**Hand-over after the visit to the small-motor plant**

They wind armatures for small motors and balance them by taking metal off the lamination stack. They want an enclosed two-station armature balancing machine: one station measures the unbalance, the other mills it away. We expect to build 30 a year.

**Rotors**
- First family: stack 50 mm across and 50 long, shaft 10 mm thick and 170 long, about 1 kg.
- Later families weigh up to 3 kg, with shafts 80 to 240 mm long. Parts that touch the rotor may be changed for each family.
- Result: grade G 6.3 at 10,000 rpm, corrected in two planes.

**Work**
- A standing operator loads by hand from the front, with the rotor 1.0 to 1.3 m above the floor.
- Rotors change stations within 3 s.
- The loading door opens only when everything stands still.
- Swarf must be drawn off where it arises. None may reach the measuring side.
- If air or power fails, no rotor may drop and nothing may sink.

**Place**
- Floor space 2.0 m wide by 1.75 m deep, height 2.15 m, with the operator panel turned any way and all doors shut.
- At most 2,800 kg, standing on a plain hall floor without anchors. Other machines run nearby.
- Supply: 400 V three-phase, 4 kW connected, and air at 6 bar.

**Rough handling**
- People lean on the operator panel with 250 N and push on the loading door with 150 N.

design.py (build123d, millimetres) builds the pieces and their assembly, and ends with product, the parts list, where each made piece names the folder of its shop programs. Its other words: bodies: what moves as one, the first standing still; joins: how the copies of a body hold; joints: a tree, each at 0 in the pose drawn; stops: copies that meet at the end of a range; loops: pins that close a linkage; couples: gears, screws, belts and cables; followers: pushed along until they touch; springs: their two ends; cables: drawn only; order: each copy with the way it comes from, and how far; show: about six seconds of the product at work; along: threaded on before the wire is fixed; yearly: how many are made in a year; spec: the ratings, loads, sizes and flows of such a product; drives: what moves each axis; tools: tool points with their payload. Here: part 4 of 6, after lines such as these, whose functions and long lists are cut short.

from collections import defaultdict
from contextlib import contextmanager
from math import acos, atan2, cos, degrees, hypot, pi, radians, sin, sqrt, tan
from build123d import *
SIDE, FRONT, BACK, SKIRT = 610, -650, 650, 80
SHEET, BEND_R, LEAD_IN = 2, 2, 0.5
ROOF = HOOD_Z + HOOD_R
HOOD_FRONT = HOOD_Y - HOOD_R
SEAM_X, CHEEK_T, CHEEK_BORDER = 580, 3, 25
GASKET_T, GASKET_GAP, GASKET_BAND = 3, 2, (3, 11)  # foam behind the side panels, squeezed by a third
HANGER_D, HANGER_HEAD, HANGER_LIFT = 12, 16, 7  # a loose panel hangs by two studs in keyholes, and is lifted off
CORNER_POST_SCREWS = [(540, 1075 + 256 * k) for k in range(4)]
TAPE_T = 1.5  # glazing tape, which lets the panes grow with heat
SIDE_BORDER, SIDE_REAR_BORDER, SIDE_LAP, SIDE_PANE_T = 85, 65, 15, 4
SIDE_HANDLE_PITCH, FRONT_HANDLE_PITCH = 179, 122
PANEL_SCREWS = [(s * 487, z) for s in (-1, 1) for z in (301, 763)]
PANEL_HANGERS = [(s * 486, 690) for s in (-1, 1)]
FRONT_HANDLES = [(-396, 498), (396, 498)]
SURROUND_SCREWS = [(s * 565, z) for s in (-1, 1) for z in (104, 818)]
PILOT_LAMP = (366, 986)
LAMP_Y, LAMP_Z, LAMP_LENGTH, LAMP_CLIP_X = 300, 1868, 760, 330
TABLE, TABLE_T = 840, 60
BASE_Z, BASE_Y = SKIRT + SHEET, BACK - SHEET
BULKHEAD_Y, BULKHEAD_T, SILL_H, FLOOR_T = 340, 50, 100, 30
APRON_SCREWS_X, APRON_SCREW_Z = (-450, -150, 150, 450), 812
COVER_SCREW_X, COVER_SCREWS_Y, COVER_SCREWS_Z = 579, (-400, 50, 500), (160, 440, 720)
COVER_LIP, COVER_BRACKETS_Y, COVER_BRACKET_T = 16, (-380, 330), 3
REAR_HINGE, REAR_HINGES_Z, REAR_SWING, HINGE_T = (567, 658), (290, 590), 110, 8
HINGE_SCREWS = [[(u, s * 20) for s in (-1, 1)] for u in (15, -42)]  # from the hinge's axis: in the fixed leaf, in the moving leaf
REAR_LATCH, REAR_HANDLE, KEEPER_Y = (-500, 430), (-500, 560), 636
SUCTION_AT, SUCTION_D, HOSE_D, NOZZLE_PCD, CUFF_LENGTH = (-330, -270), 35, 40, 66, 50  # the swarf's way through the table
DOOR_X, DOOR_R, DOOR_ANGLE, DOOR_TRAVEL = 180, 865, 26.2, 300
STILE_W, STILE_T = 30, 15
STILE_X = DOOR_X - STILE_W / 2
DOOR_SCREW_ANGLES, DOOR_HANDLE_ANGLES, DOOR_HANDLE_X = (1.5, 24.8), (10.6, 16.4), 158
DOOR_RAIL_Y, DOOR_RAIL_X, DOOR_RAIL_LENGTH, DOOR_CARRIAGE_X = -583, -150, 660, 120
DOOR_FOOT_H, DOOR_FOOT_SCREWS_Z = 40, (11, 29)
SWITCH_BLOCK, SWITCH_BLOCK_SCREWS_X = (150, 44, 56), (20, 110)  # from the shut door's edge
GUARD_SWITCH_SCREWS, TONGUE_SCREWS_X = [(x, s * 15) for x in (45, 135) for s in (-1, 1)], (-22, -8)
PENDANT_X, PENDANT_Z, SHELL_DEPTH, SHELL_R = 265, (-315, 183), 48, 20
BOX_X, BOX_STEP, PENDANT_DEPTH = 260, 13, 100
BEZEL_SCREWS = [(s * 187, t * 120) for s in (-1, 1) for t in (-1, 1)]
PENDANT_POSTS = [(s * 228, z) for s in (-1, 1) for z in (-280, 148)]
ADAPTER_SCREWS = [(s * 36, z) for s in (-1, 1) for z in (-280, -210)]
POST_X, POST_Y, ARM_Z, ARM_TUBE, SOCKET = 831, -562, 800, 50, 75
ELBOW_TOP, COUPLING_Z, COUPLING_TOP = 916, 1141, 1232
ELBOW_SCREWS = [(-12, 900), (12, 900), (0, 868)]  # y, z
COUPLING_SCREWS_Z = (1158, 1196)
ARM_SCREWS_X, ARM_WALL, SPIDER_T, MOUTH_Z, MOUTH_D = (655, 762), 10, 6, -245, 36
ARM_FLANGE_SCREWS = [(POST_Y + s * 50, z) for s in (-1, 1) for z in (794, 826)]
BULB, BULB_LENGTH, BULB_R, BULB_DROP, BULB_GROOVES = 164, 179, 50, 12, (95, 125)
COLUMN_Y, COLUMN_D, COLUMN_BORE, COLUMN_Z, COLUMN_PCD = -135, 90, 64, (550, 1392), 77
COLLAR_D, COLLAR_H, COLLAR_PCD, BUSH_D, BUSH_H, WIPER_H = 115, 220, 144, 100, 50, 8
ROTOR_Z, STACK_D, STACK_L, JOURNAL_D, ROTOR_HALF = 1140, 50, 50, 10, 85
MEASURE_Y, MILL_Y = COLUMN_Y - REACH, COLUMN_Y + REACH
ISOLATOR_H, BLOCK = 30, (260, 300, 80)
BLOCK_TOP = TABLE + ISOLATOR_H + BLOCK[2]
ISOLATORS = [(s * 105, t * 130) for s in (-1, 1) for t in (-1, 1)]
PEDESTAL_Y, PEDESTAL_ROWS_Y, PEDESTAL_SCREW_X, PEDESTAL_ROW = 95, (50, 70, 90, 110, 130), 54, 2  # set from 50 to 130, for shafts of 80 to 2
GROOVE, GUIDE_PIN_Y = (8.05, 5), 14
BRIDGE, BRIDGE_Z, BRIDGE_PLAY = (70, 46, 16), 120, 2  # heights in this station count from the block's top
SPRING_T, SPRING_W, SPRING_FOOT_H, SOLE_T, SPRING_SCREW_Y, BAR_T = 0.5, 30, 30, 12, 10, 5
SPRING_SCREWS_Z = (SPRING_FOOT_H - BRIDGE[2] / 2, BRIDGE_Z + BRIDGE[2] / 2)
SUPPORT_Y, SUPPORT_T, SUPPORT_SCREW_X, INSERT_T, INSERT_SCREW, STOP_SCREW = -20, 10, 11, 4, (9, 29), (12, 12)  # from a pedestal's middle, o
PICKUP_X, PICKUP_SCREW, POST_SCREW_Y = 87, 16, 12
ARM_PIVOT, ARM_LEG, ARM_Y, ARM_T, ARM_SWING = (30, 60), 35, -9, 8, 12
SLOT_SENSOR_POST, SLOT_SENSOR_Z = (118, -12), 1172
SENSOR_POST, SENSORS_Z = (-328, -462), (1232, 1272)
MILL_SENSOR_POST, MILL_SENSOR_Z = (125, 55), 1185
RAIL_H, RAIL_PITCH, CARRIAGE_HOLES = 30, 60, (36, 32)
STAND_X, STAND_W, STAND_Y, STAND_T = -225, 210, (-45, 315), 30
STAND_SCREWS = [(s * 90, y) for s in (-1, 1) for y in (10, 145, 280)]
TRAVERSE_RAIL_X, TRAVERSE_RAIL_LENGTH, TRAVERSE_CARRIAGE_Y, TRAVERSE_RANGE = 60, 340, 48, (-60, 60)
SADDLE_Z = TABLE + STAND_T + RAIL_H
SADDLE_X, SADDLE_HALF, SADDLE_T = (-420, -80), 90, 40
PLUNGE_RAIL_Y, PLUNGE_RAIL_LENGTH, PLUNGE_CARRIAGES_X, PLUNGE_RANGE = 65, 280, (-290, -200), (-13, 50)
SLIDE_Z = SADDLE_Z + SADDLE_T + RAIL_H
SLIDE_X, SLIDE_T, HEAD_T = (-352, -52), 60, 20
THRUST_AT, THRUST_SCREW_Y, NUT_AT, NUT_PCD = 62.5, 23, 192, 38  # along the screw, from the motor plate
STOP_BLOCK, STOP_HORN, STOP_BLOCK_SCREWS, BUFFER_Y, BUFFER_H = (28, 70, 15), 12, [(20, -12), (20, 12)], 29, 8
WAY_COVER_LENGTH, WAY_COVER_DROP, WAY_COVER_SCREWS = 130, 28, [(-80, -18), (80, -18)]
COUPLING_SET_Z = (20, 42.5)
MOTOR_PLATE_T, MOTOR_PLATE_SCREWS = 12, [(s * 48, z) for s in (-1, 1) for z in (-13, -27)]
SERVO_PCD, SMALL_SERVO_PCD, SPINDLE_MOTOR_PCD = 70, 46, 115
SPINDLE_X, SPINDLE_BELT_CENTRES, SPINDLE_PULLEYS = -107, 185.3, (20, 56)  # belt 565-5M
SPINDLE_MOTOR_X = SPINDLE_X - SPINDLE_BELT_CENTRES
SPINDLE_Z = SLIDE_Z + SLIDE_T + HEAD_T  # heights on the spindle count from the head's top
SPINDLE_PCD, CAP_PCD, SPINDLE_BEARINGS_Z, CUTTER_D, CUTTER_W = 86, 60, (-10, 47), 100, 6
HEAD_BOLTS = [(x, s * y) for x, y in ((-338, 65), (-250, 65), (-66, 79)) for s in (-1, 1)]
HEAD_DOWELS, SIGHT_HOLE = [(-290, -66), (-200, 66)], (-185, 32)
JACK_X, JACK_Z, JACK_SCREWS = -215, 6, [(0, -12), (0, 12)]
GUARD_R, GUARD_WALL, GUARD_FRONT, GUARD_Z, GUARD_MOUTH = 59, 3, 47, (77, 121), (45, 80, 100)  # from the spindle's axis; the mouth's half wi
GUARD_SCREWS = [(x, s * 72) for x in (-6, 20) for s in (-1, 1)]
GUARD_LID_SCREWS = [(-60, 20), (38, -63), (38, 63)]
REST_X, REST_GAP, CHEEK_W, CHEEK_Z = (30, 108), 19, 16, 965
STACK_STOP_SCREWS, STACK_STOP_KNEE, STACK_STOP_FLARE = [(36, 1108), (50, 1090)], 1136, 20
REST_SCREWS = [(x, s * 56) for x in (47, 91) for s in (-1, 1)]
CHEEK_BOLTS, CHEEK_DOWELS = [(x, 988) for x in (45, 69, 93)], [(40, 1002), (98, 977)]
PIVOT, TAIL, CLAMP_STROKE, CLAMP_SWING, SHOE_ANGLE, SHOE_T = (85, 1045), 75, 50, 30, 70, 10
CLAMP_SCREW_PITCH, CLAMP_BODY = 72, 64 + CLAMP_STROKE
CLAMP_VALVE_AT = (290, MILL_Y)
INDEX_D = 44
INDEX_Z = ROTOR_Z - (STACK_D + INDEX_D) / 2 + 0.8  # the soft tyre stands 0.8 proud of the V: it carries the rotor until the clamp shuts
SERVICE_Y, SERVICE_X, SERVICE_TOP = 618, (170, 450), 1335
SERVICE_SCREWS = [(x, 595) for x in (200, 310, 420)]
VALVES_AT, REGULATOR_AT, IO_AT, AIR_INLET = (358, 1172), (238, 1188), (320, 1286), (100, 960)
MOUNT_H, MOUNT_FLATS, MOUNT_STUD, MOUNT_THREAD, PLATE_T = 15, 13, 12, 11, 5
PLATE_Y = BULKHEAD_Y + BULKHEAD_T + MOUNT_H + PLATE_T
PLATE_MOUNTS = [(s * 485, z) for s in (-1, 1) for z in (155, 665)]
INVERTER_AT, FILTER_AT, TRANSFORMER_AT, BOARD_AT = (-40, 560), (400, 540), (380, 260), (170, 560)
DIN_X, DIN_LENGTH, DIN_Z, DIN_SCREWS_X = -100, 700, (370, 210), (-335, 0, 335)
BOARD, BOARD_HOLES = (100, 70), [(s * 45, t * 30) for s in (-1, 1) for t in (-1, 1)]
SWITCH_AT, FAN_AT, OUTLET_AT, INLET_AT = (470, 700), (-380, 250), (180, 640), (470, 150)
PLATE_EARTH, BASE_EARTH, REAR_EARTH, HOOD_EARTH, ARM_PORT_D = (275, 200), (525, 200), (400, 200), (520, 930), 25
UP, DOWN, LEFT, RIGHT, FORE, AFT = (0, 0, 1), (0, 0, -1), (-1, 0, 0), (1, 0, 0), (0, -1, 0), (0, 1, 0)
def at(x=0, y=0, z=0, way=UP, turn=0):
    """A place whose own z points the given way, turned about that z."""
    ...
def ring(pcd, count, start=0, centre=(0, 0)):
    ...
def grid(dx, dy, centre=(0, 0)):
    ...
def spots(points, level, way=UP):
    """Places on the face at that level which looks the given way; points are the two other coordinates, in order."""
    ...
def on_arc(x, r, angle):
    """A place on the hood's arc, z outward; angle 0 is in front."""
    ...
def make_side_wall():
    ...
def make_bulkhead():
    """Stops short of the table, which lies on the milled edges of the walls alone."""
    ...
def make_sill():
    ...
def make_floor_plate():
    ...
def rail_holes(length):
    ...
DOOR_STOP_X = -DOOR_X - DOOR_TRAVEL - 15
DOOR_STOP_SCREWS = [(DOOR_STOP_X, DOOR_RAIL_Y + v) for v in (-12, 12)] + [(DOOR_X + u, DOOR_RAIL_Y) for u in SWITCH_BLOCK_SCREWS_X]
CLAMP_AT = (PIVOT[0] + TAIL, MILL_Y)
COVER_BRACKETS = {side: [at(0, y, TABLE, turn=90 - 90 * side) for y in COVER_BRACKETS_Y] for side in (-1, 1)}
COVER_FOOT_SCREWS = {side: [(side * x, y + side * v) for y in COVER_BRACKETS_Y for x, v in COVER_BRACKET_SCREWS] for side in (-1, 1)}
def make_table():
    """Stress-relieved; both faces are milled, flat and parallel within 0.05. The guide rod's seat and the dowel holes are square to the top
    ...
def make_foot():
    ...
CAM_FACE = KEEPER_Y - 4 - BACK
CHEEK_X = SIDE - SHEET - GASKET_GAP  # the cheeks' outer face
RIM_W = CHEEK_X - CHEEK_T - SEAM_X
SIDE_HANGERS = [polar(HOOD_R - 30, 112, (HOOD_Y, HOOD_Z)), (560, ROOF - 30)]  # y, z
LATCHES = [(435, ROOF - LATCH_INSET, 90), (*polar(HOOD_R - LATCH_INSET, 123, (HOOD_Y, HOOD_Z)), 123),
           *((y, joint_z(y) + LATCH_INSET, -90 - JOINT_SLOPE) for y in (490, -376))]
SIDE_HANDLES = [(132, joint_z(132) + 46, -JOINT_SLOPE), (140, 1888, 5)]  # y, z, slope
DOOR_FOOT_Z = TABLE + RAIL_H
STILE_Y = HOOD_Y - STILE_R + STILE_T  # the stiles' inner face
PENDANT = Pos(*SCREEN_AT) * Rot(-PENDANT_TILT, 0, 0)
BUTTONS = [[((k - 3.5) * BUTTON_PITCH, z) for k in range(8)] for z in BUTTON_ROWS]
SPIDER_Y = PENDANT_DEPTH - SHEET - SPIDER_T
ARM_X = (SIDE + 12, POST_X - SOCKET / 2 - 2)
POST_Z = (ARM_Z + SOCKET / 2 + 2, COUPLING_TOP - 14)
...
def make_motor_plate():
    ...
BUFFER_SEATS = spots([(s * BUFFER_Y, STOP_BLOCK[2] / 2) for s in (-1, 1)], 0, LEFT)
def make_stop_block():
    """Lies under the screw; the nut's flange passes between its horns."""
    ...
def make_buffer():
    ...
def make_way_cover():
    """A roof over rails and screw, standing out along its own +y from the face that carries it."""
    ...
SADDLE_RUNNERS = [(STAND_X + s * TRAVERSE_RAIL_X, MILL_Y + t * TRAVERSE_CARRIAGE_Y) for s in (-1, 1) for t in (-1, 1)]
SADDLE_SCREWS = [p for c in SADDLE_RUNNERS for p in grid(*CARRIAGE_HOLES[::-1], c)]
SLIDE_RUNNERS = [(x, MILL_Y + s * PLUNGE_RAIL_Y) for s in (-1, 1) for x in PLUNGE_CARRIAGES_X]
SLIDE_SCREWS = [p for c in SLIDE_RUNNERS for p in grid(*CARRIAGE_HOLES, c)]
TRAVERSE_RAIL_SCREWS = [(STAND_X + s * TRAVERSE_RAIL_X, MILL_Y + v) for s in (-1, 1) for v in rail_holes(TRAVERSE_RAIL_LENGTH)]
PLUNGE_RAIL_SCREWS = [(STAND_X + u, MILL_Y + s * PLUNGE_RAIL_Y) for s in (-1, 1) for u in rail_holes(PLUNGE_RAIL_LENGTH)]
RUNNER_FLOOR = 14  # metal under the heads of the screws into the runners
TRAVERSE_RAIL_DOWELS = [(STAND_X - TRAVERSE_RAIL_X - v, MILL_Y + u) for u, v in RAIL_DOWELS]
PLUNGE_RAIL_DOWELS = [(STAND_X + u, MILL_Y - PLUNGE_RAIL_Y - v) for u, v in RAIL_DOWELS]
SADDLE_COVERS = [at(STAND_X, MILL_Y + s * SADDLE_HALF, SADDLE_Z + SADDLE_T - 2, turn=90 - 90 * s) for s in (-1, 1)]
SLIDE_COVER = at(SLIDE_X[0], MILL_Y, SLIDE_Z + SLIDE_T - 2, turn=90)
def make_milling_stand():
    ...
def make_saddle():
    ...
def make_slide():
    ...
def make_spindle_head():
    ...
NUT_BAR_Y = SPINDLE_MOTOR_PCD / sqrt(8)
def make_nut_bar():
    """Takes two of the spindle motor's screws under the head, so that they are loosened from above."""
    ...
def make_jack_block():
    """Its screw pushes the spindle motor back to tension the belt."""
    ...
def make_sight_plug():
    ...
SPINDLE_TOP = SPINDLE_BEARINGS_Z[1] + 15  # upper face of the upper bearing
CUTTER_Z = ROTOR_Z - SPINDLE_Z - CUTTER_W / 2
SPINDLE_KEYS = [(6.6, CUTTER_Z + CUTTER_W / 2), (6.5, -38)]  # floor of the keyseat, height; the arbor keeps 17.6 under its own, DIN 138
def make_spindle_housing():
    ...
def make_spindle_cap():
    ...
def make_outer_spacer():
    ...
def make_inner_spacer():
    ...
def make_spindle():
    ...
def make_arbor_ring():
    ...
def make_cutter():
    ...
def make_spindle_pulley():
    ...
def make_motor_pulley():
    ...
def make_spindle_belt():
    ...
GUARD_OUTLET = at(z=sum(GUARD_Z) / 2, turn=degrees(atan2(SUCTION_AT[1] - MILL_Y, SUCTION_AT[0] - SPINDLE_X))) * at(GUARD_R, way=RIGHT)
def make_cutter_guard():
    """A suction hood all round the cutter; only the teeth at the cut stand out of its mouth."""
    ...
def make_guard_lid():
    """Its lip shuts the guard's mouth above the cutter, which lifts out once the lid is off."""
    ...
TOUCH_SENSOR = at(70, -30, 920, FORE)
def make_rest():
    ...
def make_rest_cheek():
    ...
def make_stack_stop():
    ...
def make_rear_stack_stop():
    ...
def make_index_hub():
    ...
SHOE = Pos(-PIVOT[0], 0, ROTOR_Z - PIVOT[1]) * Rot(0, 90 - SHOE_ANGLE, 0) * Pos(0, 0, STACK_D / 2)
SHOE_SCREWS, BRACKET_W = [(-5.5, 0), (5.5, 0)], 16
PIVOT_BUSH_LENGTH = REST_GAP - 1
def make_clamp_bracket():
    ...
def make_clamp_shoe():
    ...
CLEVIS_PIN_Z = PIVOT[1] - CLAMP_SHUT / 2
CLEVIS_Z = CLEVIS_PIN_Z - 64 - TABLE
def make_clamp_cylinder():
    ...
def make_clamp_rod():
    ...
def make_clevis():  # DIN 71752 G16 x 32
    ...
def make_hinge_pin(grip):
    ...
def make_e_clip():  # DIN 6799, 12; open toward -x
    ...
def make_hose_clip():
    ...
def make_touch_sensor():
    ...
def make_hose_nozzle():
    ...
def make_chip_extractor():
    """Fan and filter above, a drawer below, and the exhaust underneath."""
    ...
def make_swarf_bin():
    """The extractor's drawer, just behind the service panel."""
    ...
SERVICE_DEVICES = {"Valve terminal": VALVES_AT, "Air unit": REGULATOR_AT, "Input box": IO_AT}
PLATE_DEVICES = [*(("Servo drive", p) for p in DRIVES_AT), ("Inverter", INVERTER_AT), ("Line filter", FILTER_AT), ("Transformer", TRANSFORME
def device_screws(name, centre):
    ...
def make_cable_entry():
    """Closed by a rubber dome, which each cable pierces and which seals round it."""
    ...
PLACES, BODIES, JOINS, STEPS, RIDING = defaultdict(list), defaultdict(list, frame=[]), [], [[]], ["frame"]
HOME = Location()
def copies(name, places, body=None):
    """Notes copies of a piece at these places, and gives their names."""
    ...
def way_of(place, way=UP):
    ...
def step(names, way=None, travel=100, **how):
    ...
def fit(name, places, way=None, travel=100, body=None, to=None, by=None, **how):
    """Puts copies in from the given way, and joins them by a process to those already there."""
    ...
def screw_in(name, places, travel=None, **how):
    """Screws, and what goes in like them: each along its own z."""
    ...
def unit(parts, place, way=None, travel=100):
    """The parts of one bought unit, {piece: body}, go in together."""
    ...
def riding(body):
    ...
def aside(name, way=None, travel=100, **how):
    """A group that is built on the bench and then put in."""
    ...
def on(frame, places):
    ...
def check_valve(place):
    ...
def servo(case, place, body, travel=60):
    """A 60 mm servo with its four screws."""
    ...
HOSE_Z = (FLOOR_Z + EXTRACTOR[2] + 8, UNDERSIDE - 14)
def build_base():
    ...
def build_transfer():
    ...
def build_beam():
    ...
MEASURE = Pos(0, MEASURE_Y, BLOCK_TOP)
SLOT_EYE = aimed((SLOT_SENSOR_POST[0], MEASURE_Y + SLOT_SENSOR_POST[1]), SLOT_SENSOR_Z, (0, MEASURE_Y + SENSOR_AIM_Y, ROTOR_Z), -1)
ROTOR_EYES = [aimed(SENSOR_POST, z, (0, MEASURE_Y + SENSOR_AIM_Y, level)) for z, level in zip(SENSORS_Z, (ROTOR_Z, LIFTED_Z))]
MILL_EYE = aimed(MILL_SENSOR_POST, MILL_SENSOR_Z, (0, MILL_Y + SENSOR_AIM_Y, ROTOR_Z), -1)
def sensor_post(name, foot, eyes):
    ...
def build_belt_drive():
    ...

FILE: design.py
def build_pedestal(k, side):
    p, half = MEASURE * Pos(0, side * PEDESTAL_Y, 0), BRIDGE[0] / 2
    end, leaves = p * at(z=BRIDGE_TOP, turn=90 - 90 * side), [p, p * Rot(0, 0, 180)]
    foot = fit("Spring foot", p)
    fit("Dowel 8x24", on(p, spots(GUIDE_PINS, 1 - GROOVE[1])), DOWN, 30, to=foot, by="press")
    fit("Dowel 12x120", p * at(z=10), UP, 30, to=foot, by="press")
    with aside(f"bridge {k}", UP, 20):
        fit("Bridge", end * Pos(0, 0, -BRIDGE[2]))
        fit("Support", end, UP, 10)
        screw_in("Screw M5x20", on(end, spots(SUPPORT_SCREWS, 6 - BRIDGE[2], DOWN)))
        fit("Vee insert", end * Pos(0, SUPPORT_Y - INSERT_T, 0), way_of(end, FORE), 10)
        screw_in("Button screw M4x12", on(end, spots(INSERT_SCREWS, SUPPORT_Y - INSERT_T, FORE)))
        fit("Axial stop", end * Pos(0, STOP_Y, 0), UP, 40)
        screw_in("Button screw M5x12", on(end, spots(STOP_SCREWS, SHEET)))
    for leaf in leaves:
        fit("Leaf spring", leaf * Pos(half, 0, 0), way_of(leaf, RIGHT), 20)
        fit("Clamp bar", [leaf * Pos(half + SPRING_T, 0, z) for z in SPRING_SCREWS_Z], way_of(leaf, RIGHT), 20)
        screw_in("Screw M4x16", on(leaf, spots([(s * SPRING_SCREW_Y, z) for s in (-1, 1) for z in SPRING_SCREWS_Z], half + SPRING_T + BAR_T, RIGHT)))
    fit("Pickup post", p * Pos(PICKUP_X, 0, 0), UP, 20)
    screw_in("Screw M6x20", on(p, spots(PICKUP_POST_SCREWS, 6.5, DOWN)))
    pickup = p * at(PICKUP_X + 8, 0, PICKUP_Z, RIGHT)
    fit("Pickup", pickup, RIGHT, 65)
    screw_in("Screw M4x16", on(pickup, spots(grid(2 * PICKUP_SCREW, 2 * PICKUP_SCREW), 5)))


def build_measuring_station():
    m = MEASURE
    screw_in("Isolator", on(m, spots(ISOLATORS, TABLE - BLOCK_TOP)), 25)
    with aside("measuring station", UP, 30):
        fit("Measuring block", m)
        with aside("belt drive", UP, 20):
            build_belt_drive()
        screw_in("Screw M8x100", on(m, spots(BELT_PLATE_SCREWS, -BLOCK[2], DOWN)))
        for k, side in enumerate((-1, 1), 1):
            with aside(f"pedestal {k}", UP, 20):
                build_pedestal(k, side)
            holes = [(s * PEDESTAL_SCREW_X, side * PEDESTAL_ROWS_Y[PEDESTAL_ROW]) for s in (-1, 1)]
            fit("Washer M6", on(m, spots(holes, SOLE_T)), UP, 20)
            screw_in("Screw M6x25", on(m, spots(holes, SOLE_T + 1.6)))
        fit("Measuring belt", m, in_place="wound")  # endless: slipped over the wheels against the arm's spring
    screw_in("Screw M8x40", on(m, spots(ISOLATORS, 30 - BLOCK[2])), 100)
    sensor_post("Short rod", m * at(*SLOT_SENSOR_POST), [SLOT_EYE])
    sensor_post("Long rod", at(*SENSOR_POST, TABLE), ROTOR_EYES)
    sensor_post("Middle rod", at(*MILL_SENSOR_POST, TABLE), [MILL_EYE])
    fit("Armature", at(0, MEASURE_Y, ROTOR_Z, FORE), UP, 60, "measured rotor")


def screw_drive(name, drive, travel, case, carried):
    """Ball screw, thrust unit, stops, motor plate, coupling and servo of one slide."""
    turning, back = name + " screw", way_of(drive, LEFT)
    for block in on(drive, stop_blocks(travel)):
        with aside(f"stop {len(PLACES['Stop block']) + 1}", UP, 30):
            fit("Stop block", block)
            screw_in("Buffer", on(block, BUFFER_SEATS), 15)
        screw_in("Screw M6x16", on(block, spots(STOP_BLOCK_SCREWS, STOP_BLOCK[2] - 8)))
    with aside(turning, UP, 60):
        step(copies("Ball screw", drive, turning) + copies("Ball nut", drive * Pos(NUT_FACE, 0, 0), carried))
        fit("Nut block", drive * Pos(NUT_AT, 0, 0), back, 210, carried)
        screw_in("Screw M5x20", on(drive, spots(ring(NUT_PCD, 4, 45), NUT_FACE + 10, RIGHT)), body=carried)
        unit({"Thrust unit": None, "Thrust sleeve": turning}, drive * Pos(THRUST_AT, 0, 0), back, 60)
        fit("Lock nut", drive * at(THRUST_AT - 12.5, way=LEFT), back, 35, turning)
        motor = drive * at(-MOTOR_PLATE_T, way=RIGHT, turn=90)
        fit("Jaw coupling", motor, back, 25, turning)
        screw_in("Set screw M4x10", [motor * at(0, 4.5 + 10, COUPLING_SET_Z[1], AFT)], body=turning)
    screw_in("Screw M6x40", [drive * at(THRUST_AT, s * THRUST_SCREW_Y, 6) for s in (-1, 1)])
    fit("Motor plate", drive, back, 20)
    screw_in("Screw M6x25", on(drive, spots(MOTOR_PLATE_SCREWS, -MOTOR_PLATE_T, LEFT)))
    servo(case, motor, turning, 40)
    screw_in("Set screw M4x8", [motor * at(0, 7 + 8, COUPLING_SET_Z[0], AFT)], body=turning)


SPINDLE_HEAD = Pos(0, MILL_Y, SPINDLE_Z)
SPINDLE = SPINDLE_HEAD * Pos(SPINDLE_X, 0, 0)
SPINDLE_MOTOR = SPINDLE_HEAD * at(SPINDLE_MOTOR_X, way=DOWN)
GUARD_CUFF = SPINDLE * GUARD_OUTLET * at(z=6)


def build_spindle():
    s = SPINDLE
    head = fit("Spindle head", SPINDLE_HEAD)
    with aside("spindle cartridge", UP, 70):
        fit("Spindle housing", s)
        with aside("spindle shaft", UP, 130), riding("spindle"):
            fit("Spindle", s)
            fit("Spindle cap", s * at(z=SPINDLE_TOP + 4), DOWN, 130, "plunge")
            bearing = {"Spindle bearing outer": "plunge", "Spindle bearing inner": "spindle"}
            unit(bearing, s * at(z=SPINDLE_BEARINGS_Z[1]), DOWN, 120)
            fit("Inner spacer", s * at(z=SPINDLE_BEARINGS_Z[0] + 15), DOWN, 110)
            fit("Outer spacer", s * at(z=SPINDLE_BEARINGS_Z[0] + 15), DOWN, 110, "plunge")
            unit(bearing, s * at(z=SPINDLE_BEARINGS_Z[0]), DOWN, 70)
            fit("Key", on(s, [at(floor, 0, z) for floor, z in SPINDLE_KEYS]), RIGHT, 15)
        screw_in("Screw M4x16", on(s, spots(ring(CAP_PCD, 4), SPINDLE_TOP + 10)))
    screw_in("Screw M6x25", on(s, spots(ring(SPINDLE_PCD, 4, 45), 12)))
    step(copies("Spindle motor", SPINDLE_MOTOR * at(turn=180)) + copies("Spindle motor shaft", SPINDLE_MOTOR, "spindle motor"), UP, 60)
    fit("Nut bar", on(SPINDLE_HEAD, spots([(SPINDLE_MOTOR_X, -NUT_BAR_Y), (SPINDLE_MOTOR_X, NUT_BAR_Y)], -HEAD_T)), DOWN, 20)
    screw_in("Screw M8x40", on(SPINDLE_MOTOR, spots(ring(SPINDLE_MOTOR_PCD, 4, 45), -10, DOWN)))
    with aside("belt jack", UP, 20):
        fit("Jack block", SPINDLE_HEAD * at(JACK_X))
        screw_in("Set screw M6x35", [SPINDLE_HEAD * at(SPINDLE_MOTOR_X + 50 + 35, 0, JACK_Z, RIGHT)])
    screw_in("Screw M6x30", on(SPINDLE_HEAD * at(JACK_X), spots(JACK_SCREWS, 14)))
    fit("Sight plug", SPINDLE_HEAD * at(*SIGHT_HOLE), UP, 15, to=head, by="press")
    with aside("cutter guard", UP, 120):
        guard = fit("Cutter guard", s)
        screw_in("Insert M4x8", on(s, spots(GUARD_LID_SCREWS, GUARD_Z[1])), 15, to=guard, by="press")
        fit("Hose cuff", GUARD_CUFF, way_of(GUARD_OUTLET), 45, to=guard, by="press")
    screw_in("Limiter", on(s, spots(GUARD_SCREWS, 0)), 20)
    screw_in("Button screw M6x20", on(s, spots(GUARD_SCREWS, 3.5)))
    with riding("spindle"):
        fit("Spindle pulley", s, DOWN, 50)
        fit("End washer", s * at(z=-51, way=DOWN), DOWN, 10)
        screw_in("Screw M8x20", [s * at(z=-55, way=DOWN)])
        fit("Arbor ring", s * at(z=CUTTER_Z - 8), UP, 30)
        fit("Cutter", s * at(z=CUTTER_Z), UP, 30)
        fit("Arbor ring", s * at(z=CUTTER_Z + CUTTER_W), UP, 30)
        fit("End washer", s * at(z=CUTTER_Z + CUTTER_W + 8), UP, 10)
        screw_in("Screw M8x20", [s * at(z=CUTTER_Z + CUTTER_W + 12)])
    with riding("spindle motor"):
        fit("Motor pulley", SPINDLE_HEAD * at(SPINDLE_MOTOR_X), DOWN, 40)
        fit("Small end washer", SPINDLE_MOTOR * at(z=51), DOWN, 10)
        screw_in("Screw M5x16", [SPINDLE_MOTOR * at(z=54)])
    fit("Spindle belt", SPINDLE_HEAD, in_place="wound")  # endless: it goes on with the motor's pulley and is then tensioned
    fit("Guard lid", s * at(z=GUARD_Z[1]), UP, 20)
    screw_in("Button screw M4x10", on(s, spots(GUARD_LID_SCREWS, GUARD_Z[1] + SHEET)))


def way_cover(place):
    fit("Way cover", place, way_of(place, AFT), 15)
    screw_in("Button screw M5x10", on(place, spots(WAY_COVER_SCREWS, SHEET, AFT)))


def build_milling_unit():
    top = TABLE + STAND_T
    stand = fit("Milling stand", HOME, UP, 30)
    fit("Dowel 6x16", spots(TRAVERSE_RAIL_DOWELS, top - 12), UP, 20, to=stand, by="press")
    screw_in("Screw M10x35", spots([(STAND_X + u, v) for u, v in STAND_SCREWS], top - 11))
    fit("Traverse rail", [at(STAND_X + s * TRAVERSE_RAIL_X, MILL_Y, top, turn=90) for s in (-1, 1)], UP, 20)
    screw_in("Screw M5x20", spots(TRAVERSE_RAIL_SCREWS, top + 9))
    for x, y in SADDLE_RUNNERS:
        fit("Runner", at(x, y, top, turn=90), AFT, 270, "traverse")
    screw_drive("traverse", TRAVERSE, TRAVERSE_RANGE, "Servo", "traverse")
    with riding("traverse"):
        top = SADDLE_Z + SADDLE_T
        with aside("saddle", UP, 30):  # dowels are pressed in on the bench, so that the runners' balls don't take the force
            saddle = fit("Saddle", HOME)
            fit("Dowel 6x16", spots(PLUNGE_RAIL_DOWELS, top - 12), UP, 20, to=saddle, by="press")
        screw_in("Screw M5x20", spots(SADDLE_SCREWS, SADDLE_Z + RUNNER_FLOOR), 55)
        screw_in("Screw M6x25", spots(nut_block_holes(TRAVERSE), SADDLE_Z + RUNNER_FLOOR), 55)
        fit("Plunge rail", [at(STAND_X, MILL_Y + s * PLUNGE_RAIL_Y, top) for s in (-1, 1)], UP, 20)
        screw_in("Screw M5x20", spots(PLUNGE_RAIL_SCREWS, top + 9))
        for x, y in SLIDE_RUNNERS:
            fit("Runner", at(x, y, top), RIGHT, 255, "plunge")
        screw_drive("plunge", PLUNGE, PLUNGE_RANGE, "Brake servo", "plunge")
        for place in SADDLE_COVERS:
            way_cover(place)
    with riding("plunge"):
        with aside("slide", UP, 30):
            slide = fit("Slide", HOME)
            fit("Dowel 8x32", on(SPINDLE_HEAD, spots(HEAD_DOWELS, -HEAD_T - 13)), UP, 20, to=slide, by="press")
        way_cover(SLIDE_COVER)
        screw_in("Screw M5x20", spots(SLIDE_SCREWS, SLIDE_Z + RUNNER_FLOOR), 75)
        screw_in("Screw M6x25", spots(nut_block_holes(PLUNGE), SLIDE_Z + RUNNER_FLOOR), 75)
        with aside("spindle head", UP, 60):
            build_spindle()
        screw_in("Screw M8x25", on(SPINDLE_HEAD, spots(HEAD_BOLTS, -9)))


REST = Pos(0, MILL_Y, 0)
INDEX = REST * at(0, REST_GAP / 2 + CHEEK_W, INDEX_Z, FORE)
BRACKET = REST * Pos(PIVOT[0], 0, PIVOT[1]) * Rot(0, CLAMP_SWING, 0)


def hinge_pin(name, x, z, grip):
    pin = fit(name, at(x, MILL_Y - grip / 2, z, FORE), FORE, grip + 15)
    fit("E-clip", at(x, MILL_Y + grip / 2 + 1.525, z, FORE), RIGHT, 25, to=pin, by="snap")

def build_rest():
    outer = REST_GAP / 2 + CHEEK_W
    with aside("rest", UP, 30):
        rest = fit("Rest", REST)
        fit("Dowel 8x50", on(REST, spots(CHEEK_DOWELS, -25, AFT)), FORE, 45, to=rest, by="press")
        with aside("index drive", AFT, 30):
            fit("Rest cheek", REST * Pos(0, REST_GAP / 2, 0))
            step(copies("Index servo", INDEX * at(turn=-90)) + copies("Index servo shaft", INDEX, "index"), AFT, 35)
            screw_in("Screw M4x16", on(INDEX, spots(ring(SMALL_SERVO_PCD, 2, 45), -5, DOWN)))
            with riding("index"):
                wheel = INDEX * at(z=outer)
                with aside("index wheel", FORE, 20):
                    hub = fit("Index hub", wheel)
                    fit("Index tyre", wheel * at(z=-1), FORE, 20, to=hub, by="glue")
                screw_in("Set screw M4x12", [wheel * at(0, 3.5 + 12, -4.5, AFT)])
        fit("Rest cheek", REST * Pos(0, -outer, 0), FORE, 30)
        for name, way in (("Stack stop", FORE), ("Rear stack stop", AFT)):
            fit(name, REST * Pos(0, way[1] * outer, 0), way, 10)
            screw_in("Button screw M4x10", on(REST, spots(STACK_STOP_SCREWS, way[1] * (outer + SHEET), way)))
        screw_in("Screw M8x65", on(REST, spots(CHEEK_BOLTS, -outer, FORE)))
        fit("Nylon nut M8", on(REST, spots(CHEEK_BOLTS, outer, AFT)), AFT, 20)
        with aside("bracket", RIGHT, 150), riding("bracket"):
            bracket = fit("Clamp bracket", BRACKET)
            fit("Pivot bush", BRACKET * at(0, PIVOT_BUSH_LENGTH / 2, 0, FORE), FORE, 25, to=bracket, by="press")
            fit("Clamp shoe", BRACKET * SHOE, way_of(BRACKET * SHOE, DOWN), 10)
            screw_in("Screw M4x25", on(BRACKET * SHOE, spots(SHOE_SCREWS, SHOE_T + 16)))
        hinge_pin("Pivot pin", *PIVOT, 2 * outer)
        screw_in("Touch sensor", [REST * TOUCH_SENSOR], 15)
    screw_in("Screw M10x40", on(REST, spots(REST_SCREWS, TABLE + 25)))
    with aside("clamp cylinder", RIGHT, 100):
        unit({"Clamp cylinder": "frame", "Clamp rod": "clamp"}, at(*CLAMP_AT, TABLE))
        fit("Clevis", at(*CLAMP_AT, TABLE + CLEVIS_Z), UP, 30, "clamp")
    screw_in("Screw M8x110", spots(grid(CLAMP_SCREW_PITCH, CLAMP_SCREW_PITCH, CLAMP_AT), TABLE + 94))
    with riding("clamp"):
        hinge_pin("Clevis pin", CLAMP_AT[0], CLEVIS_PIN_Z, 32)
    fit("Armature", at(0, MILL_Y, ROTOR_Z, AFT), UP, 60, "milled rotor")
    check_valve(at(*CLAMP_VALVE_AT, TABLE))


# piece, rail, x
RAIL_DEVICES = [("Breaker", 0, 200), ("Breaker", 0, 140), ("Contactor", 0, 75), ("Contactor", 0, 25), ("Safety relay", 0, -30),
                ("Power supply", 0, -100), ("Controller", 0, -260), ("Terminal strip", 1, 40), ("Servo breaker", 1, -280), ("Door relay", 0, -54),
                ("Transformer breaker", 1, 225), ("Motor starter", 1, -380)]
RAIL_SIZES = {"Breaker": (54, 86, 76), "Contactor": (45, 78, 94), "Safety relay": (22.5, 100, 118), "Power supply": (60, 124, 124),
              "Controller": (220, 100, 82), "Terminal strip": (320, 62, 52), "Servo breaker": (36, 86, 76), "Door relay": (22.5, 100, 118),
              "Transformer breaker": (45, 90, 80), "Motor starter": (45, 90, 110)}
BOARD_STANDOFF = 12


def panel_part(name, place, nut, wall=SHEET, travel=60):
    """A part that goes through a panel and is held by a ring nut."""
    screw_in(name, [place], travel)
    screw_in(nut, [place * at(z=-wall, way=DOWN)], travel)


def earth_lug(place):
    fit("Toothed washer", place, way_of(place), 15)
    fit("Earth lug", place * at(z=0.6), way_of(place), 15)
    return place * at(z=1.4)


def screwed_earth(x, z, y):
    screw_in("Button screw M5x8", [earth_lug(at(x, y, z, AFT))])


def bolted_earth(x, z):
    """Through the rear wall, with the lug and its nut inside."""
    screw_in("Button screw M5x10", spots([(x, z)], BACK, AFT))
    fit("Nut M5", earth_lug(at(x, BASE_Y, z, FORE, 180)), FORE, 15)


def build_electrics():
    screwed_earth(*BASE_EARTH, BULKHEAD_Y + BULKHEAD_T)
    screw_in("Plate mount", spots(PLATE_MOUNTS, BULKHEAD_Y + BULKHEAD_T, AFT), 20)
    facing = lambda x, z: at(x, PLATE_Y, z, AFT, 180)
    with aside("electrical plate", AFT, 280):
        plate = fit("Mounting plate", Pos(0, PLATE_Y, 0))
        screwed_earth(*PLATE_EARTH, PLATE_Y)
        board = facing(*BOARD_AT)
        fit("Standoff", on(board, spots(BOARD_HOLES, -PLATE_T)), FORE, 20, to=plate, by="press")
        fit("Amplifier board", board * at(z=BOARD_STANDOFF - PLATE_T), AFT, 20)
        screw_in("Button screw M3x6", on(board, spots(BOARD_HOLES, BOARD_STANDOFF - PLATE_T + 1.6)))
        rails = fit("DIN rail", [facing(DIN_X, z) for z in DIN_Z], AFT, 20)
        screw_in("Button screw M5x6", spots([(DIN_X + u, z) for u in DIN_SCREWS_X for z in DIN_Z], PLATE_Y + 1, AFT))
        for name, centre in PLATE_DEVICES:
            fit(name, facing(*centre), AFT, 20)
            screw_in("Button screw M5x8", spots(device_screws(name, centre), PLATE_Y + 3, AFT))
        for name, row, x in RAIL_DEVICES:
            fit(name, facing(x, DIN_Z[row]), AFT, 20, to=[rails[row]], by="snap")
    fit("Washer M8", spots(PLATE_MOUNTS, PLATE_Y, AFT), AFT, 20)
    screw_in("Screw M8x16", spots(PLATE_MOUNTS, PLATE_Y + 1.6, AFT))
    fit("Service plate", HOME, UP, 20)
    screw_in("Screw M6x16", spots(SERVICE_SCREWS, TABLE + PLATE_T))
    for name, (x, z) in SERVICE_DEVICES.items():
        fit(name, at(x, SERVICE_Y - PLATE_T, z, FORE), FORE, 20)
        screw_in("Button screw M5x8", spots(device_screws(name, (x, z)), SERVICE_Y - PLATE_T - 3, FORE))


GUARD_SWITCH = at(DOOR_X, DOOR_RAIL_Y, TABLE + SWITCH_BLOCK[2])


def build_door():
    fit("Door rail", at(DOOR_RAIL_X, DOOR_RAIL_Y, TABLE), UP, 20)
    screw_in("Screw M5x20", spots([(DOOR_RAIL_X + u, DOOR_RAIL_Y) for u in rail_holes(DOOR_RAIL_LENGTH)], TABLE + 9))
    with riding("door"):
        for x in (-DOOR_CARRIAGE_X, DOOR_CARRIAGE_X):
            fit("Runner", at(x, DOOR_RAIL_Y, TABLE), RIGHT, 230 - x)
        fit("Door foot", at(0, DOOR_RAIL_Y, DOOR_FOOT_Z), UP, 20)
        screw_in("Screw M5x20", spots([p for s in (-1, 1) for p in grid(*CARRIAGE_HOLES, (s * DOOR_CARRIAGE_X, DOOR_RAIL_Y))], DOOR_FOOT_Z + RUNNER_FLOOR), 55)
        fit("Left stile", Pos(-STILE_X, 0, 0), FORE, 20)
        fit("Right stile", Pos(STILE_X, 0, 0), FORE, 20)
        screw_in("Button screw M6x25", spots([(s * STILE_X, DOOR_FOOT_Z + z) for s in (-1, 1) for z in DOOR_FOOT_SCREWS_Z], STILE_Y - STILE_T, FORE))
        fit("Door pane", HOME, FORE, 20)
        screw_in("Button screw M4x12", [on_arc(s * STILE_X, DOOR_R, a) for a in DOOR_SCREW_ANGLES for s in (-1, 1)])
    fit("Door stop", at(DOOR_STOP_X, DOOR_RAIL_Y, TABLE), UP, 80)
    fit("Switch block", at(DOOR_X, DOOR_RAIL_Y, TABLE), UP, 80)
    screw_in("Screw M6x25", spots(DOOR_STOP_SCREWS, TABLE + 14), 80)
    fit("Guard switch", GUARD_SWITCH, UP, 20)
    screw_in("Screw M5x50", on(GUARD_SWITCH, spots(GUARD_SWITCH_SCREWS, 40)))
    with riding("door"):
        tongue = at(DOOR_X, DOOR_RAIL_Y, DOOR_FOOT_Z + DOOR_FOOT_H)
        fit("Switch tongue", tongue, LEFT, 40)
        screw_in("Button screw M5x12", on(tongue, spots([(x, 0) for x in TONGUE_SCREWS_X], 3)))


def build_side_panel(s, name):
    out = RIGHT if s > 0 else LEFT
    along = lambda x, y, z, angle: Pos(s * x, y, z) * Rot(angle - s * 90, 0, 0) * at(way=out, turn=180)
    with aside(name.lower() + " side panel", path=[[0, 0, HANGER_LIFT], [s * 40, 0, 0]]):
        panel = fit(name + " panel", Pos(s * (SIDE - SHEET / 2), 0, 0))
        screw_in("Hanger stud", spots(SIDE_HANGERS, s * (SIDE - SHEET), (-s, 0, 0)), 15, to=panel, by="weld")
        tape = fit(name + " tape", Pos(s * (SIDE - SHEET - TAPE_T / 2), 0, 0), (-s, 0, 0), 20, to=panel, by="glue")
        fit(name + " pane", Pos(s * (SIDE - SHEET - TAPE_T - SIDE_PANE_T / 2), 0, 0), (-s, 0, 0), 20, to=tape, by="glue")
        for y, z, angle in SIDE_HANDLES:
            handle = along(SIDE, y, z, angle)
            fit("Side handle", handle, out, 20)
            screw_in("Button screw M6x12", on(handle, spots([(t * SIDE_HANDLE_PITCH / 2, 0) for t in (-1, 1)], -SHEET, DOWN)))
        fit("Latch", [along(SIDE, *p) for p in LATCHES], out, 35)
    fit("Latch cam", [along(SIDE - SHEET, *p) for p in LATCHES], (-s, 0, 0), 28)


def build_side_cover(s, name):
    with aside(name.lower() + " side cover", (s, 0, 0), 90):
        cover = fit(name + " cover", HOME)
        fit("Cover bracket", COVER_BRACKETS[s], (-s, 0, 0), 20, to=cover, by="weld")
    screw_in("Button screw M6x12", spots([(s * COVER_SCREW_X, y) for y in COVER_SCREWS_Y], SKIRT, DOWN) + spots([(s * COVER_SCREW_X, z) for z in COVER_SCREWS_Z], BACK, AFT))
    screw_in("Screw M6x16", spots(COVER_FOOT_SCREWS[s], TABLE + COVER_BRACKET_T))


def panel_handle(handle):
    fit("Front handle", handle, way_of(handle), 20)
    screw_in("Button screw M6x12", on(handle, spots([(t * FRONT_HANDLE_PITCH / 2, 0) for t in (-1, 1)], -SHEET, DOWN)))


REAR_LATCH_AT = at(REAR_LATCH[0], BACK, REAR_LATCH[1], AFT)


def build_rear_panel():
    hinges = [at(*REAR_HINGE, z) for z in REAR_HINGES_Z]
    with aside("rear panel", path=[[0, 0, -14], [0, 90, 0]]), riding("rear panel"):
        panel = fit("Rear panel", Pos(0, BASE_Y, 0))
        for name, (x, z) in (("Filter fan", FAN_AT), ("Outlet filter", OUTLET_AT)):
            screw_in("Clinch nut M4", spots(grid(138, 138, (x, z)), BASE_Y, FORE), 10, to=panel, by="press")
            fit(name, at(x, BACK, z, AFT), AFT, 70)
            screw_in("Button screw M4x12", spots(grid(138, 138, (x, z)), BACK + 6, AFT))
        bolted_earth(*REAR_EARTH)
        panel_part("Main switch", at(SWITCH_AT[0], BACK, SWITCH_AT[1], AFT), "Ring nut M22", travel=45)
        fit("Switch body", at(SWITCH_AT[0], BACK, SWITCH_AT[1], AFT), FORE, 30)
        panel_part("Mains inlet", at(INLET_AT[0], BACK, INLET_AT[1], AFT), "Ring nut M25")
        panel_handle(at(REAR_HANDLE[0], BACK, REAR_HANDLE[1], AFT, 90))
        for hinge in hinges:
            screw_in("Clinch nut M5", on(hinge, spots(HINGE_SCREWS[1], -HINGE_T - SHEET, FORE)), 10, to=panel, by="press")
            unit({"Hinge": "frame", "Hinge leaf": None}, hinge, AFT, 20)
            screw_in("Button screw M5x12", on(hinge, spots(HINGE_SCREWS[1], 0, AFT)))
        unit({"Rear latch": None, "Rear latch spindle": "rear latch"}, REAR_LATCH_AT, AFT, 35)
        screw_in("Ring nut M22", [REAR_LATCH_AT * at(z=-SHEET, way=DOWN)], 30)
        with riding("rear latch"):
            fit("Rear latch cam", REAR_LATCH_AT, FORE, 15)
            screw_in("Button screw M5x12", [REAR_LATCH_AT * at(z=CAM_FACE - 4, way=DOWN)])
    screw_in("Button screw M5x20", [hinge * p for hinge in hinges for p in spots(HINGE_SCREWS[0], 0, AFT)])


def build_covers():
    build_side_cover(-1, "Left")
    build_side_cover(1, "Right")
    with aside("hood", UP, 800):
        front = fit("Hood front", HOME)
        skin = front + fit("Hood roof", HOME, UP, 30, to=front, by="weld")
        for s in (-1, 1):
            rim = fit("Hood rim", Pos(s * (SEAM_X + RIM_W / 2), 0, 0), (s, 0, 0), 30, to=skin, by="weld")
            cheek = fit("Hood cheek", Pos(s * (CHEEK_X - CHEEK_T / 2), 0, 0), (s, 0, 0), 30, to=rim, by="weld")
            fit("Gasket", Pos(s * (CHEEK_X + GASKET_T / 2), 0, 0), (s, 0, 0), 20, to=cheek, by="glue")
            fit("Right post" if s > 0 else "Left post", HOME, FORE, 20)
            screw_in("Button screw M5x10", spots([(s * x, z) for x, z in CORNER_POST_SCREWS], BACK, AFT))
            fit("Nut M5", spots([(s * x, z) for x, z in CORNER_POST_SCREWS], BASE_Y - SHEET, FORE), FORE, 15)
        tape = fit("Window tape", HOME, (0, 0.8, -0.6), 60, to=front, by="glue")
        fit("Window", HOME, (0, 0.8, -0.6), 60, to=tape, by="glue")
        bolted_earth(*HOOD_EARTH)
        fit("Lamp", at(0, LAMP_Y, LAMP_Z), DOWN, 60)
        screw_in("Button screw M6x20", spots([(-LAMP_CLIP_X, LAMP_Y), (LAMP_CLIP_X, LAMP_Y)], ROOF))
        panel_part("Air inlet", at(AIR_INLET[0], BACK, AIR_INLET[1], AFT), "Ring nut M16", travel=25)
        build_side_panel(-1, "Left")
        build_side_panel(1, "Right")
    screw_in("Button screw M6x12", spots([(x, APRON_SCREW_Z) for x in APRON_SCREWS_X], HOOD_FRONT, FORE) + spots([(x, APRON_SCREW_Z) for x in APRON_SCREWS_X], BACK, AFT))
    with riding("door"):
        fit("Door handle", Pos(DOOR_HANDLE_X, 0, 0), way_of(on_arc(0, 0, sum(DOOR_HANDLE_ANGLES) / 2)), 50)
        screw_in("Screw M4x20", [on_arc(DOOR_HANDLE_X, DOOR_R + 6, a) for a in DOOR_HANDLE_ANGLES], 60)
    with aside("surround", FORE, 220):
        surround = fit("Surround", HOME)
        screw_in("Clinch nut M5", spots(PANEL_SCREWS, FRONT + SHEET, AFT), 10, to=surround, by="press")
        panel_part("Pilot lamp", at(PILOT_LAMP[0], FRONT, PILOT_LAMP[1], FORE), "Ring nut M16")
    screw_in("Black screw M6x12", spots(SURROUND_SCREWS, FRONT, FORE))
    fit("Arm grommet", at(SIDE, POST_Y, ARM_Z, RIGHT), RIGHT, 20, to=surround, by="press")
    with aside("service panel", path=[[0, 0, HANGER_LIFT], [0, -30, 0]]):
        panel = fit("Service panel", Pos(0, FRONT, 0))
        screw_in("Hanger stud", spots(PANEL_HANGERS, FRONT, AFT), 15, to=panel, by="weld")
        for x, z in FRONT_HANDLES:
            panel_handle(at(x, FRONT - SHEET, z, FORE, 90))
    screw_in("Black screw M5x8", spots(PANEL_SCREWS, FRONT - SHEET, FORE))
    build_rear_panel()


KEYS = [["Blanking plug", "White button", "White button", "Clear button", "Blanking plug", "Clear button", "Clear button", "Blanking plug"],
        ["Stop button", "Black button", "Black button", "White button", "Green button", "Black button", "Clear button", "Blue button"]]


def build_pendant():
    p, ahead, behind = PENDANT, way_of(PENDANT, FORE), way_of(PENDANT, AFT)
    fit("Arm flange", at(SIDE, POST_Y, ARM_Z), RIGHT, 20)
    screw_in("Screw M8x30", spots(ARM_FLANGE_SCREWS, SIDE + 12, RIGHT))
    fit("Arm tube", at(ARM_X[0], POST_Y, ARM_Z), RIGHT, 80)
    cover = fit("Joint cover", at(SIDE + 1, POST_Y, ARM_Z), RIGHT, 200)
    fit("Rating plate", at(SIDE + 32, POST_Y - BULB / 2, ARM_Z - BULB_DROP, FORE), FORE, 10, to=cover, by="glue")
    with aside("pendant", RIGHT, 350), riding("pendant"):
        with riding("frame"):
            fit("Elbow", at(POST_X, POST_Y, ARM_Z))
            fit("Post tube", at(POST_X, POST_Y, POST_Z[0]), UP, 90)
            screw_in("Bright screw M6x16", spots([(POST_Y + y, z) for y, z in ELBOW_SCREWS], POST_X - SOCKET / 2 + 6, LEFT))
            unit({"Coupling": "frame", "Coupling head": "pendant"}, at(POST_X, POST_Y, COUPLING_TOP), UP, 90)
            screw_in("Bright screw M6x16", spots([(POST_Y, z) for z in COUPLING_SCREWS_Z], POST_X - SOCKET / 2 + 6, LEFT))
        fit("Pendant box", p, ahead, 20)
        spider = fit("Pendant spider", p * Pos(0, SPIDER_Y, 0), ahead, 60)
        fit("Pendant grommet", p * at(0, SPIDER_Y, MOUTH_Z, FORE), ahead, 60, to=spider, by="press")
        screw_in("Button screw M6x20", on(p, spots(ADAPTER_SCREWS, SPIDER_Y, FORE)))
        with aside("pendant front", ahead, 70):
            shell = fit("Pendant shell", p)
            fit("Pendant cap", p * Pos(0, 0, PENDANT_Z[1]), way_of(p), 30, to=shell, by="weld")
            fit("Pendant cap", p * Pos(0, 0, PENDANT_Z[0]) * Rot(0, 180, 0), way_of(p, DOWN), 30, to=shell, by="weld")
            fit("Stud", on(p, spots(PENDANT_POSTS, SHEET, AFT)), behind, 20, to=shell, by="weld")
            screw_in("Spacer", on(p, spots(PENDANT_POSTS, SHEET, AFT)), 20)
            JOINS.append([*unit({"Panel PC": None, "Screen": None}, p, ahead, 75), "glue"])
            screw_in("Button screw M4x8", on(p, spots(BEZEL_SCREWS, SHEET, AFT)))
            for name, (x, z) in zip(KEYS[0] + KEYS[1], BUTTONS[0] + BUTTONS[1]):
                place, label = p * at(x, 0, z, FORE), {"Blanking plug": None, "Stop button": "Stop label"}.get(name, "Legend")
                under = {None: 0, "Stop label": 1, "Legend": 1.5}[label]
                if label:
                    fit(label, place, ahead, 10)
                panel_part(name, place * at(z=under), "Ring nut M22", SHEET + under)
        screw_in("Button screw M6x20", on(p, spots(PENDANT_POSTS, PENDANT_DEPTH, AFT)))
    under = lambda z: spots([(x, POST_Y) for x in ARM_SCREWS_X], ARM_Z - SOCKET / 2 - z, DOWN)
    screw_in("Limiter", under(0), 80)  # keeps the screws' force off the plastic
    screw_in("Screw M6x25", under(3.5), 90)


for build in (build_base, build_transfer, build_milling_unit, build_rest, build_measuring_station, build_beam, build_electrics, build_door, build_covers, build_pendant):
    build()


def placed(name, piece):
    return [place * piece for place in PLACES[name]]


if __name__ == "__main__":
    assembly = Compound(children=[
        *placed("Side wall", make_side_wall()),  # Side wall
        *placed("Floor plate", make_floor_plate()),  # Floor plate
        *placed("Bulkhead", make_bulkhead()),  # Bulkhead
        *placed("Sill", make_sill()),  # Sill
        *placed("Foot", make_foot()),  # Foot
        *placed("Nut M20", make_nut(20, 30, 10)),  # Nut M20
        *placed("Dowel 8x40", make_pin(8, 40)),  # Dowel 8x40
        *placed("Chip extractor", make_chip_extractor()),  # Chip extractor
        *placed("Swarf bin", make_swarf_bin()),  # Swarf bin
        *placed("Screw M8x20", make_cap_screw(8, 20)),  # Screw M8x20
        *placed("Swarf hose", make_sleeve(HOSE_D, HOSE_D + 6, HOSE_Z[1] - HOSE_Z[0])),  # Swarf hose
        *placed("Hose clip", make_hose_clip()),  # Hose clip
        *placed("Table", make_table()),  # Table
        *placed("Hose nozzle", make_hose_nozzle()),  # Hose nozzle
        *placed("Screw M5x16", make_cap_screw(5, 16)),  # Screw M5x16
        *placed("Hose cuff", make_sleeve(0.95 * HOSE_D, HOSE_D + 10, CUFF_LENGTH)),  # Hose cuff
        *placed("Screw M16x90", make_cap_screw(16, 90)),  # Screw M16x90
        *placed("Grommet", make_cable_entry()),  # Grommet
        *placed("Collar", make_collar()),  # Collar
        *placed("Column bush", make_sleeve(COLUMN_D + 0.12, BUSH_D + 0.04, BUSH_H)),  # Column bush
        *placed("Wiper", make_sleeve(COLUMN_D + 0.02, BUSH_D, WIPER_H)),  # Wiper
        *placed("Screw M10x35", make_cap_screw(10, 35)),  # Screw M10x35
        *placed("Dowel 8x32", make_pin(8, 32)),  # Dowel 8x32
        *placed("Lift cylinder", make_lift_cylinder()),  # Lift cylinder
        *placed("Lift rod", make_lift_rod()),  # Lift rod
        *placed("Screw M8x80", make_cap_screw(8, 80)),  # Screw M8x80
        *placed("Guide rod", make_guide_rod()),  # Guide rod
        *placed("End washer", make_sleeve(8.4, 30, 4)),  # End washer
        *placed("Screw M8x25", make_cap_screw(8, 25)),  # Screw M8x25
        *placed("Floating joint", make_floating_joint()),  # Floating joint
        *placed("Carriage", make_carriage()),  # Carriage
        *placed("Swivel bearing outer", make_outer_ring(50, 80, 16)),  # Swivel bearing outer
        *placed("Swivel bearing inner", make_inner_ring(50, 80, 16)),  # Swivel bearing inner
        *placed("Bearing ring", make_bearing_ring()),  # Bearing ring
        *placed("Screw M5x20", make_cap_screw(5, 20)),  # Screw M5x20
        *placed("Ball bushing", make_ball_bushing()),  # Ball bushing
        *placed("Screw M6x20", make_cap_screw(6, 20)),  # Screw M6x20
        *placed("Swing buffer", make_pin(11.9, 10)),  # Swing buffer
        *placed("Gearbox", make_gearbox()),  # Gearbox
        *placed("Gearbox output", make_gearbox_output()),  # Gearbox output
        *placed("Gearbox input", make_gearbox_input()),  # Gearbox input
        *placed("Brake servo", make_brake_servo()),  # Brake servo
        *placed("Brake servo shaft", make_servo_shaft()),  # Brake servo shaft
        *placed("Pinion", make_pinion()),  # Pinion
        *placed("Small end washer", make_sleeve(5.3, 22, 3)),  # Small end washer
        *placed("Screw M10x50", make_cap_screw(10, 50)),  # Screw M10x50
        *placed("Column", make_column()),  # Column
        *placed("Dowel 5x20", make_pin(5, 20)),  # Dowel 5x20
        *placed("Journal", make_journal()),  # Journal
        *placed("Screw M6x25", make_cap_screw(6, 25)),  # Screw M6x25
        *placed("Swivel wheel", make_swivel_wheel()),  # Swivel wheel
        *placed("Dowel 8x24", make_pin(8, 24)),  # Dowel 8x24
        *placed("Screw M5x30", make_cap_screw(5, 30)),  # Screw M5x30
        *placed("Milling stand", make_milling_stand()),  # Milling stand
        *placed("Dowel 6x16", make_pin(6, 16)),  # Dowel 6x16
        *placed("Traverse rail", make_rail(TRAVERSE_RAIL_LENGTH)),  # Traverse rail
        *placed("Runner", make_runner()),  # Runner
        *placed("Stop block", make_stop_block()),  # Stop block
        *placed("Buffer", make_buffer()),  # Buffer
        *placed("Screw M6x16", make_cap_screw(6, 16)),  # Screw M6x16
        *placed("Ball screw", make_ball_screw()),  # Ball screw
        *placed("Ball nut", make_ball_nut()),  # Ball nut
        *placed("Nut block", make_nut_block()),  # Nut block
        *placed("Thrust unit", make_thrust_unit()),  # Thrust unit
        *placed("Thrust sleeve", make_thrust_sleeve()),  # Thrust sleeve
        *placed("Lock nut", make_sleeve(12, 19, 12)),  # Lock nut
        *placed("Jaw coupling", make_jaw_coupling()),  # Jaw coupling
        *placed("Set screw M4x10", make_set_screw(4, 10)),  # Set screw M4x10
        *placed("Screw M6x40", make_cap_screw(6, 40)),  # Screw M6x40
        *placed("Motor plate", make_motor_plate()),  # Motor plate
        *placed("Servo", make_servo()),  # Servo
        *placed("Servo shaft", make_servo_shaft()),  # Servo shaft
        *placed("Set screw M4x8", make_set_screw(4, 8)),  # Set screw M4x8
        *placed("Saddle", make_saddle()),  # Saddle
        *placed("Plunge rail", make_rail(PLUNGE_RAIL_LENGTH)),  # Plunge rail
        *placed("Way cover", make_way_cover()),  # Way cover
        *placed("Button screw M5x10", make_button_screw(5, 10)),  # Button screw M5x10
        *placed("Slide", make_slide()),  # Slide
        *placed("Spindle head", make_spindle_head()),  # Spindle head
        *placed("Spindle housing", make_spindle_housing()),  # Spindle housing
        *placed("Spindle", make_spindle()),  # Spindle
        *placed("Spindle cap", make_spindle_cap()),  # Spindle cap
        *placed("Spindle bearing outer", make_outer_ring(25, 52, 15)),  # Spindle bearing outer
        *placed("Spindle bearing inner", make_inner_ring(25, 52, 15)),  # Spindle bearing inner
        *placed("Inner spacer", make_inner_spacer()),  # Inner spacer
        *placed("Outer spacer", make_outer_spacer()),  # Outer spacer
        *placed("Key", make_key()),  # Key
        *placed("Screw M4x16", make_cap_screw(4, 16)),  # Screw M4x16
        *placed("Spindle motor", make_spindle_motor()),  # Spindle motor
        *placed("Spindle motor shaft", make_spindle_motor_shaft()),  # Spindle motor shaft
        *placed("Nut bar", make_nut_bar()),  # Nut bar
        *placed("Screw M8x40", make_cap_screw(8, 40)),  # Screw M8x40
        *placed("Jack block", make_jack_block()),  # Jack block
        *placed("Set screw M6x35", make_set_screw(6, 35)),  # Set screw M6x35
        *placed("Screw M6x30", make_cap_screw(6, 30)),  # Screw M6x30
        *placed("Sight plug", make_sight_plug()),  # Sight plug
        *placed("Cutter guard", make_cutter_guard()),  # Cutter guard
        *placed("Insert M4x8", make_insert(4, 5, 8)),  # Insert M4x8
        *placed("Limiter", make_sleeve(6.4, 8.5, 3.5)),  # Limiter
        *placed("Spindle pulley", make_spindle_pulley()),  # Spindle pulley
        *placed("Arbor ring", make_arbor_ring()),  # Arbor ring
        *placed("Cutter", make_cutter()),  # Cutter
        *placed("Motor pulley", make_motor_pulley()),  # Motor pulley
        *placed("Spindle belt", make_spindle_belt()),  # Spindle belt
        *placed("Guard lid", make_guard_lid()),  # Guard lid
        *placed("Button screw M4x10", make_button_screw(4, 10)),  # Button screw M4x10
        *placed("Rest", make_rest()),  # Rest
        *placed("Dowel 8x50", make_pin(8, 50)),  # Dowel 8x50
        *placed("Rest cheek", make_rest_cheek()),  # Rest cheek

        *placed("Index servo", make_index_servo()),  # Index servo
        *placed("Index servo shaft", make_index_shaft()),  # Index servo shaft
        *placed("Index hub", make_index_hub()),  # Index hub
        *placed("Index tyre", make_sleeve(30.04, INDEX_D, 8)),  # Index tyre
        *placed("Set screw M4x12", make_set_screw(4, 12)),  # Set screw M4x12
        *placed("Stack stop", make_stack_stop()),  # Stack stop
        *placed("Rear stack stop", make_rear_stack_stop()),  # Rear stack stop
        *placed("Screw M8x65", make_cap_screw(8, 65)),  # Screw M8x65
        *placed("Nylon nut M8", make_nylon_nut()),  # Nylon nut M8
        *placed("Clamp bracket", make_clamp_bracket()),  # Clamp bracket
        *placed("Pivot bush", make_sleeve(16.05, 20.04, PIVOT_BUSH_LENGTH)),  # Pivot bush
        *placed("Clamp shoe", make_clamp_shoe()),  # Clamp shoe
        *placed("Screw M4x25", make_cap_screw(4, 25)),  # Screw M4x25
        *placed("Pivot pin", make_hinge_pin(REST_GAP + 2 * CHEEK_W)),  # Pivot pin
        *placed("E-clip", make_e_clip()),  # E-clip
        *placed("Touch sensor", make_touch_sensor()),  # Touch sensor
        *placed("Screw M10x40", make_cap_screw(10, 40)),  # Screw M10x40
        *placed("Clamp cylinder", make_clamp_cylinder()),  # Clamp cylinder
        *placed("Clamp rod", make_clamp_rod()),  # Clamp rod
        *placed("Clevis", make_clevis()),  # Clevis
        *placed("Screw M8x110", make_cap_screw(8, 110)),  # Screw M8x110
        *placed("Clevis pin", make_hinge_pin(32)),  # Clevis pin
        *placed("Armature", make_armature()),  # Armature
        *placed("Check valve", make_check_valve()),  # Check valve
        *placed("Check valve cap", make_check_valve_cap()),  # Check valve cap
        *placed("Isolator", make_isolator()),  # Isolator
        *placed("Measuring block", make_measuring_block()),  # Measuring block
        *placed("Belt plate", make_belt_plate()),  # Belt plate
        *placed("Drive pulley", make_drive_pulley()),  # Drive pulley
        *placed("Idler spacer", make_sleeve(8.2, 12, 5.5)),  # Idler spacer
        *placed("Idler", make_idler()),  # Idler
        *placed("Idler bearing outer", make_sleeve(12.6, 22, 7)),  # Idler bearing outer
        *placed("Idler bearing inner", make_sleeve(8, 12.5, 7)),  # Idler bearing inner
        *placed("Washer M8", make_sleeve(8.4, 16, 1.6)),  # Washer M8
        *placed("Spring anchor", make_spring_anchor()),  # Spring anchor
        *placed("Arm pivot", make_arm_pivot()),  # Arm pivot
        *placed("Tension arm", make_tension_arm()),  # Tension arm
        *placed("Arm bush", make_sleeve(12.04, 16.04, ARM_T)),  # Arm bush
        *placed("Belt spring", make_belt_spring()),  # Belt spring
        *placed("Screw M8x100", make_cap_screw(8, 100)),  # Screw M8x100
        *placed("Spring foot", make_spring_foot()),  # Spring foot
        *placed("Dowel 12x120", make_pin(12, 120)),  # Dowel 12x120
        *placed("Bridge", make_bridge()),  # Bridge
        *placed("Support", make_support()),  # Support
        *placed("Vee insert", make_vee_insert()),  # Vee insert
        *placed("Button screw M4x12", make_button_screw(4, 12)),  # Button screw M4x12
        *placed("Axial stop", make_axial_stop()),  # Axial stop
        *placed("Button screw M5x12", make_button_screw(5, 12)),  # Button screw M5x12
        *placed("Leaf spring", make_leaf_spring()),  # Leaf spring
        *placed("Clamp bar", make_clamp_bar()),  # Clamp bar
        *placed("Pickup post", make_pickup_post()),  # Pickup post
        *placed("Pickup", make_pickup()),  # Pickup
        *placed("Washer M6", make_sleeve(6.4, 12, 1.6)),  # Washer M6
        *placed("Measuring belt", make_measuring_belt()),  # Measuring belt
        *placed("Short rod", make_short_rod()),  # Short rod
        *placed("Nut M10", make_nut(10, 16, 5)),  # Nut M10
        *placed("Sensor", make_sensor()),  # Sensor
        *placed("Sensor clamp", make_sensor_clamp()),  # Sensor clamp
        *placed("Screw M4x20", make_cap_screw(4, 20)),  # Screw M4x20
        *placed("Long rod", make_long_rod()),  # Long rod
        *placed("Middle rod", make_middle_rod()),  # Middle rod
        *placed("Beam seat", make_beam_seat()),  # Beam seat
        *placed("Beam", make_beam()),  # Beam
        *placed("Dowel 6x20", make_pin(6, 20)),  # Dowel 6x20
        *placed("Slot nut", make_slot_nut()),  # Slot nut
        *placed("Head plate", make_head_plate()),  # Head plate
        *placed("Head cylinder", make_head_cylinder()),  # Head cylinder
        *placed("Head switch", make_head_switch()),  # Head switch
        *placed("Head slide", make_head_slide()),  # Head slide
        *placed("Throttle", make_throttle()),  # Throttle
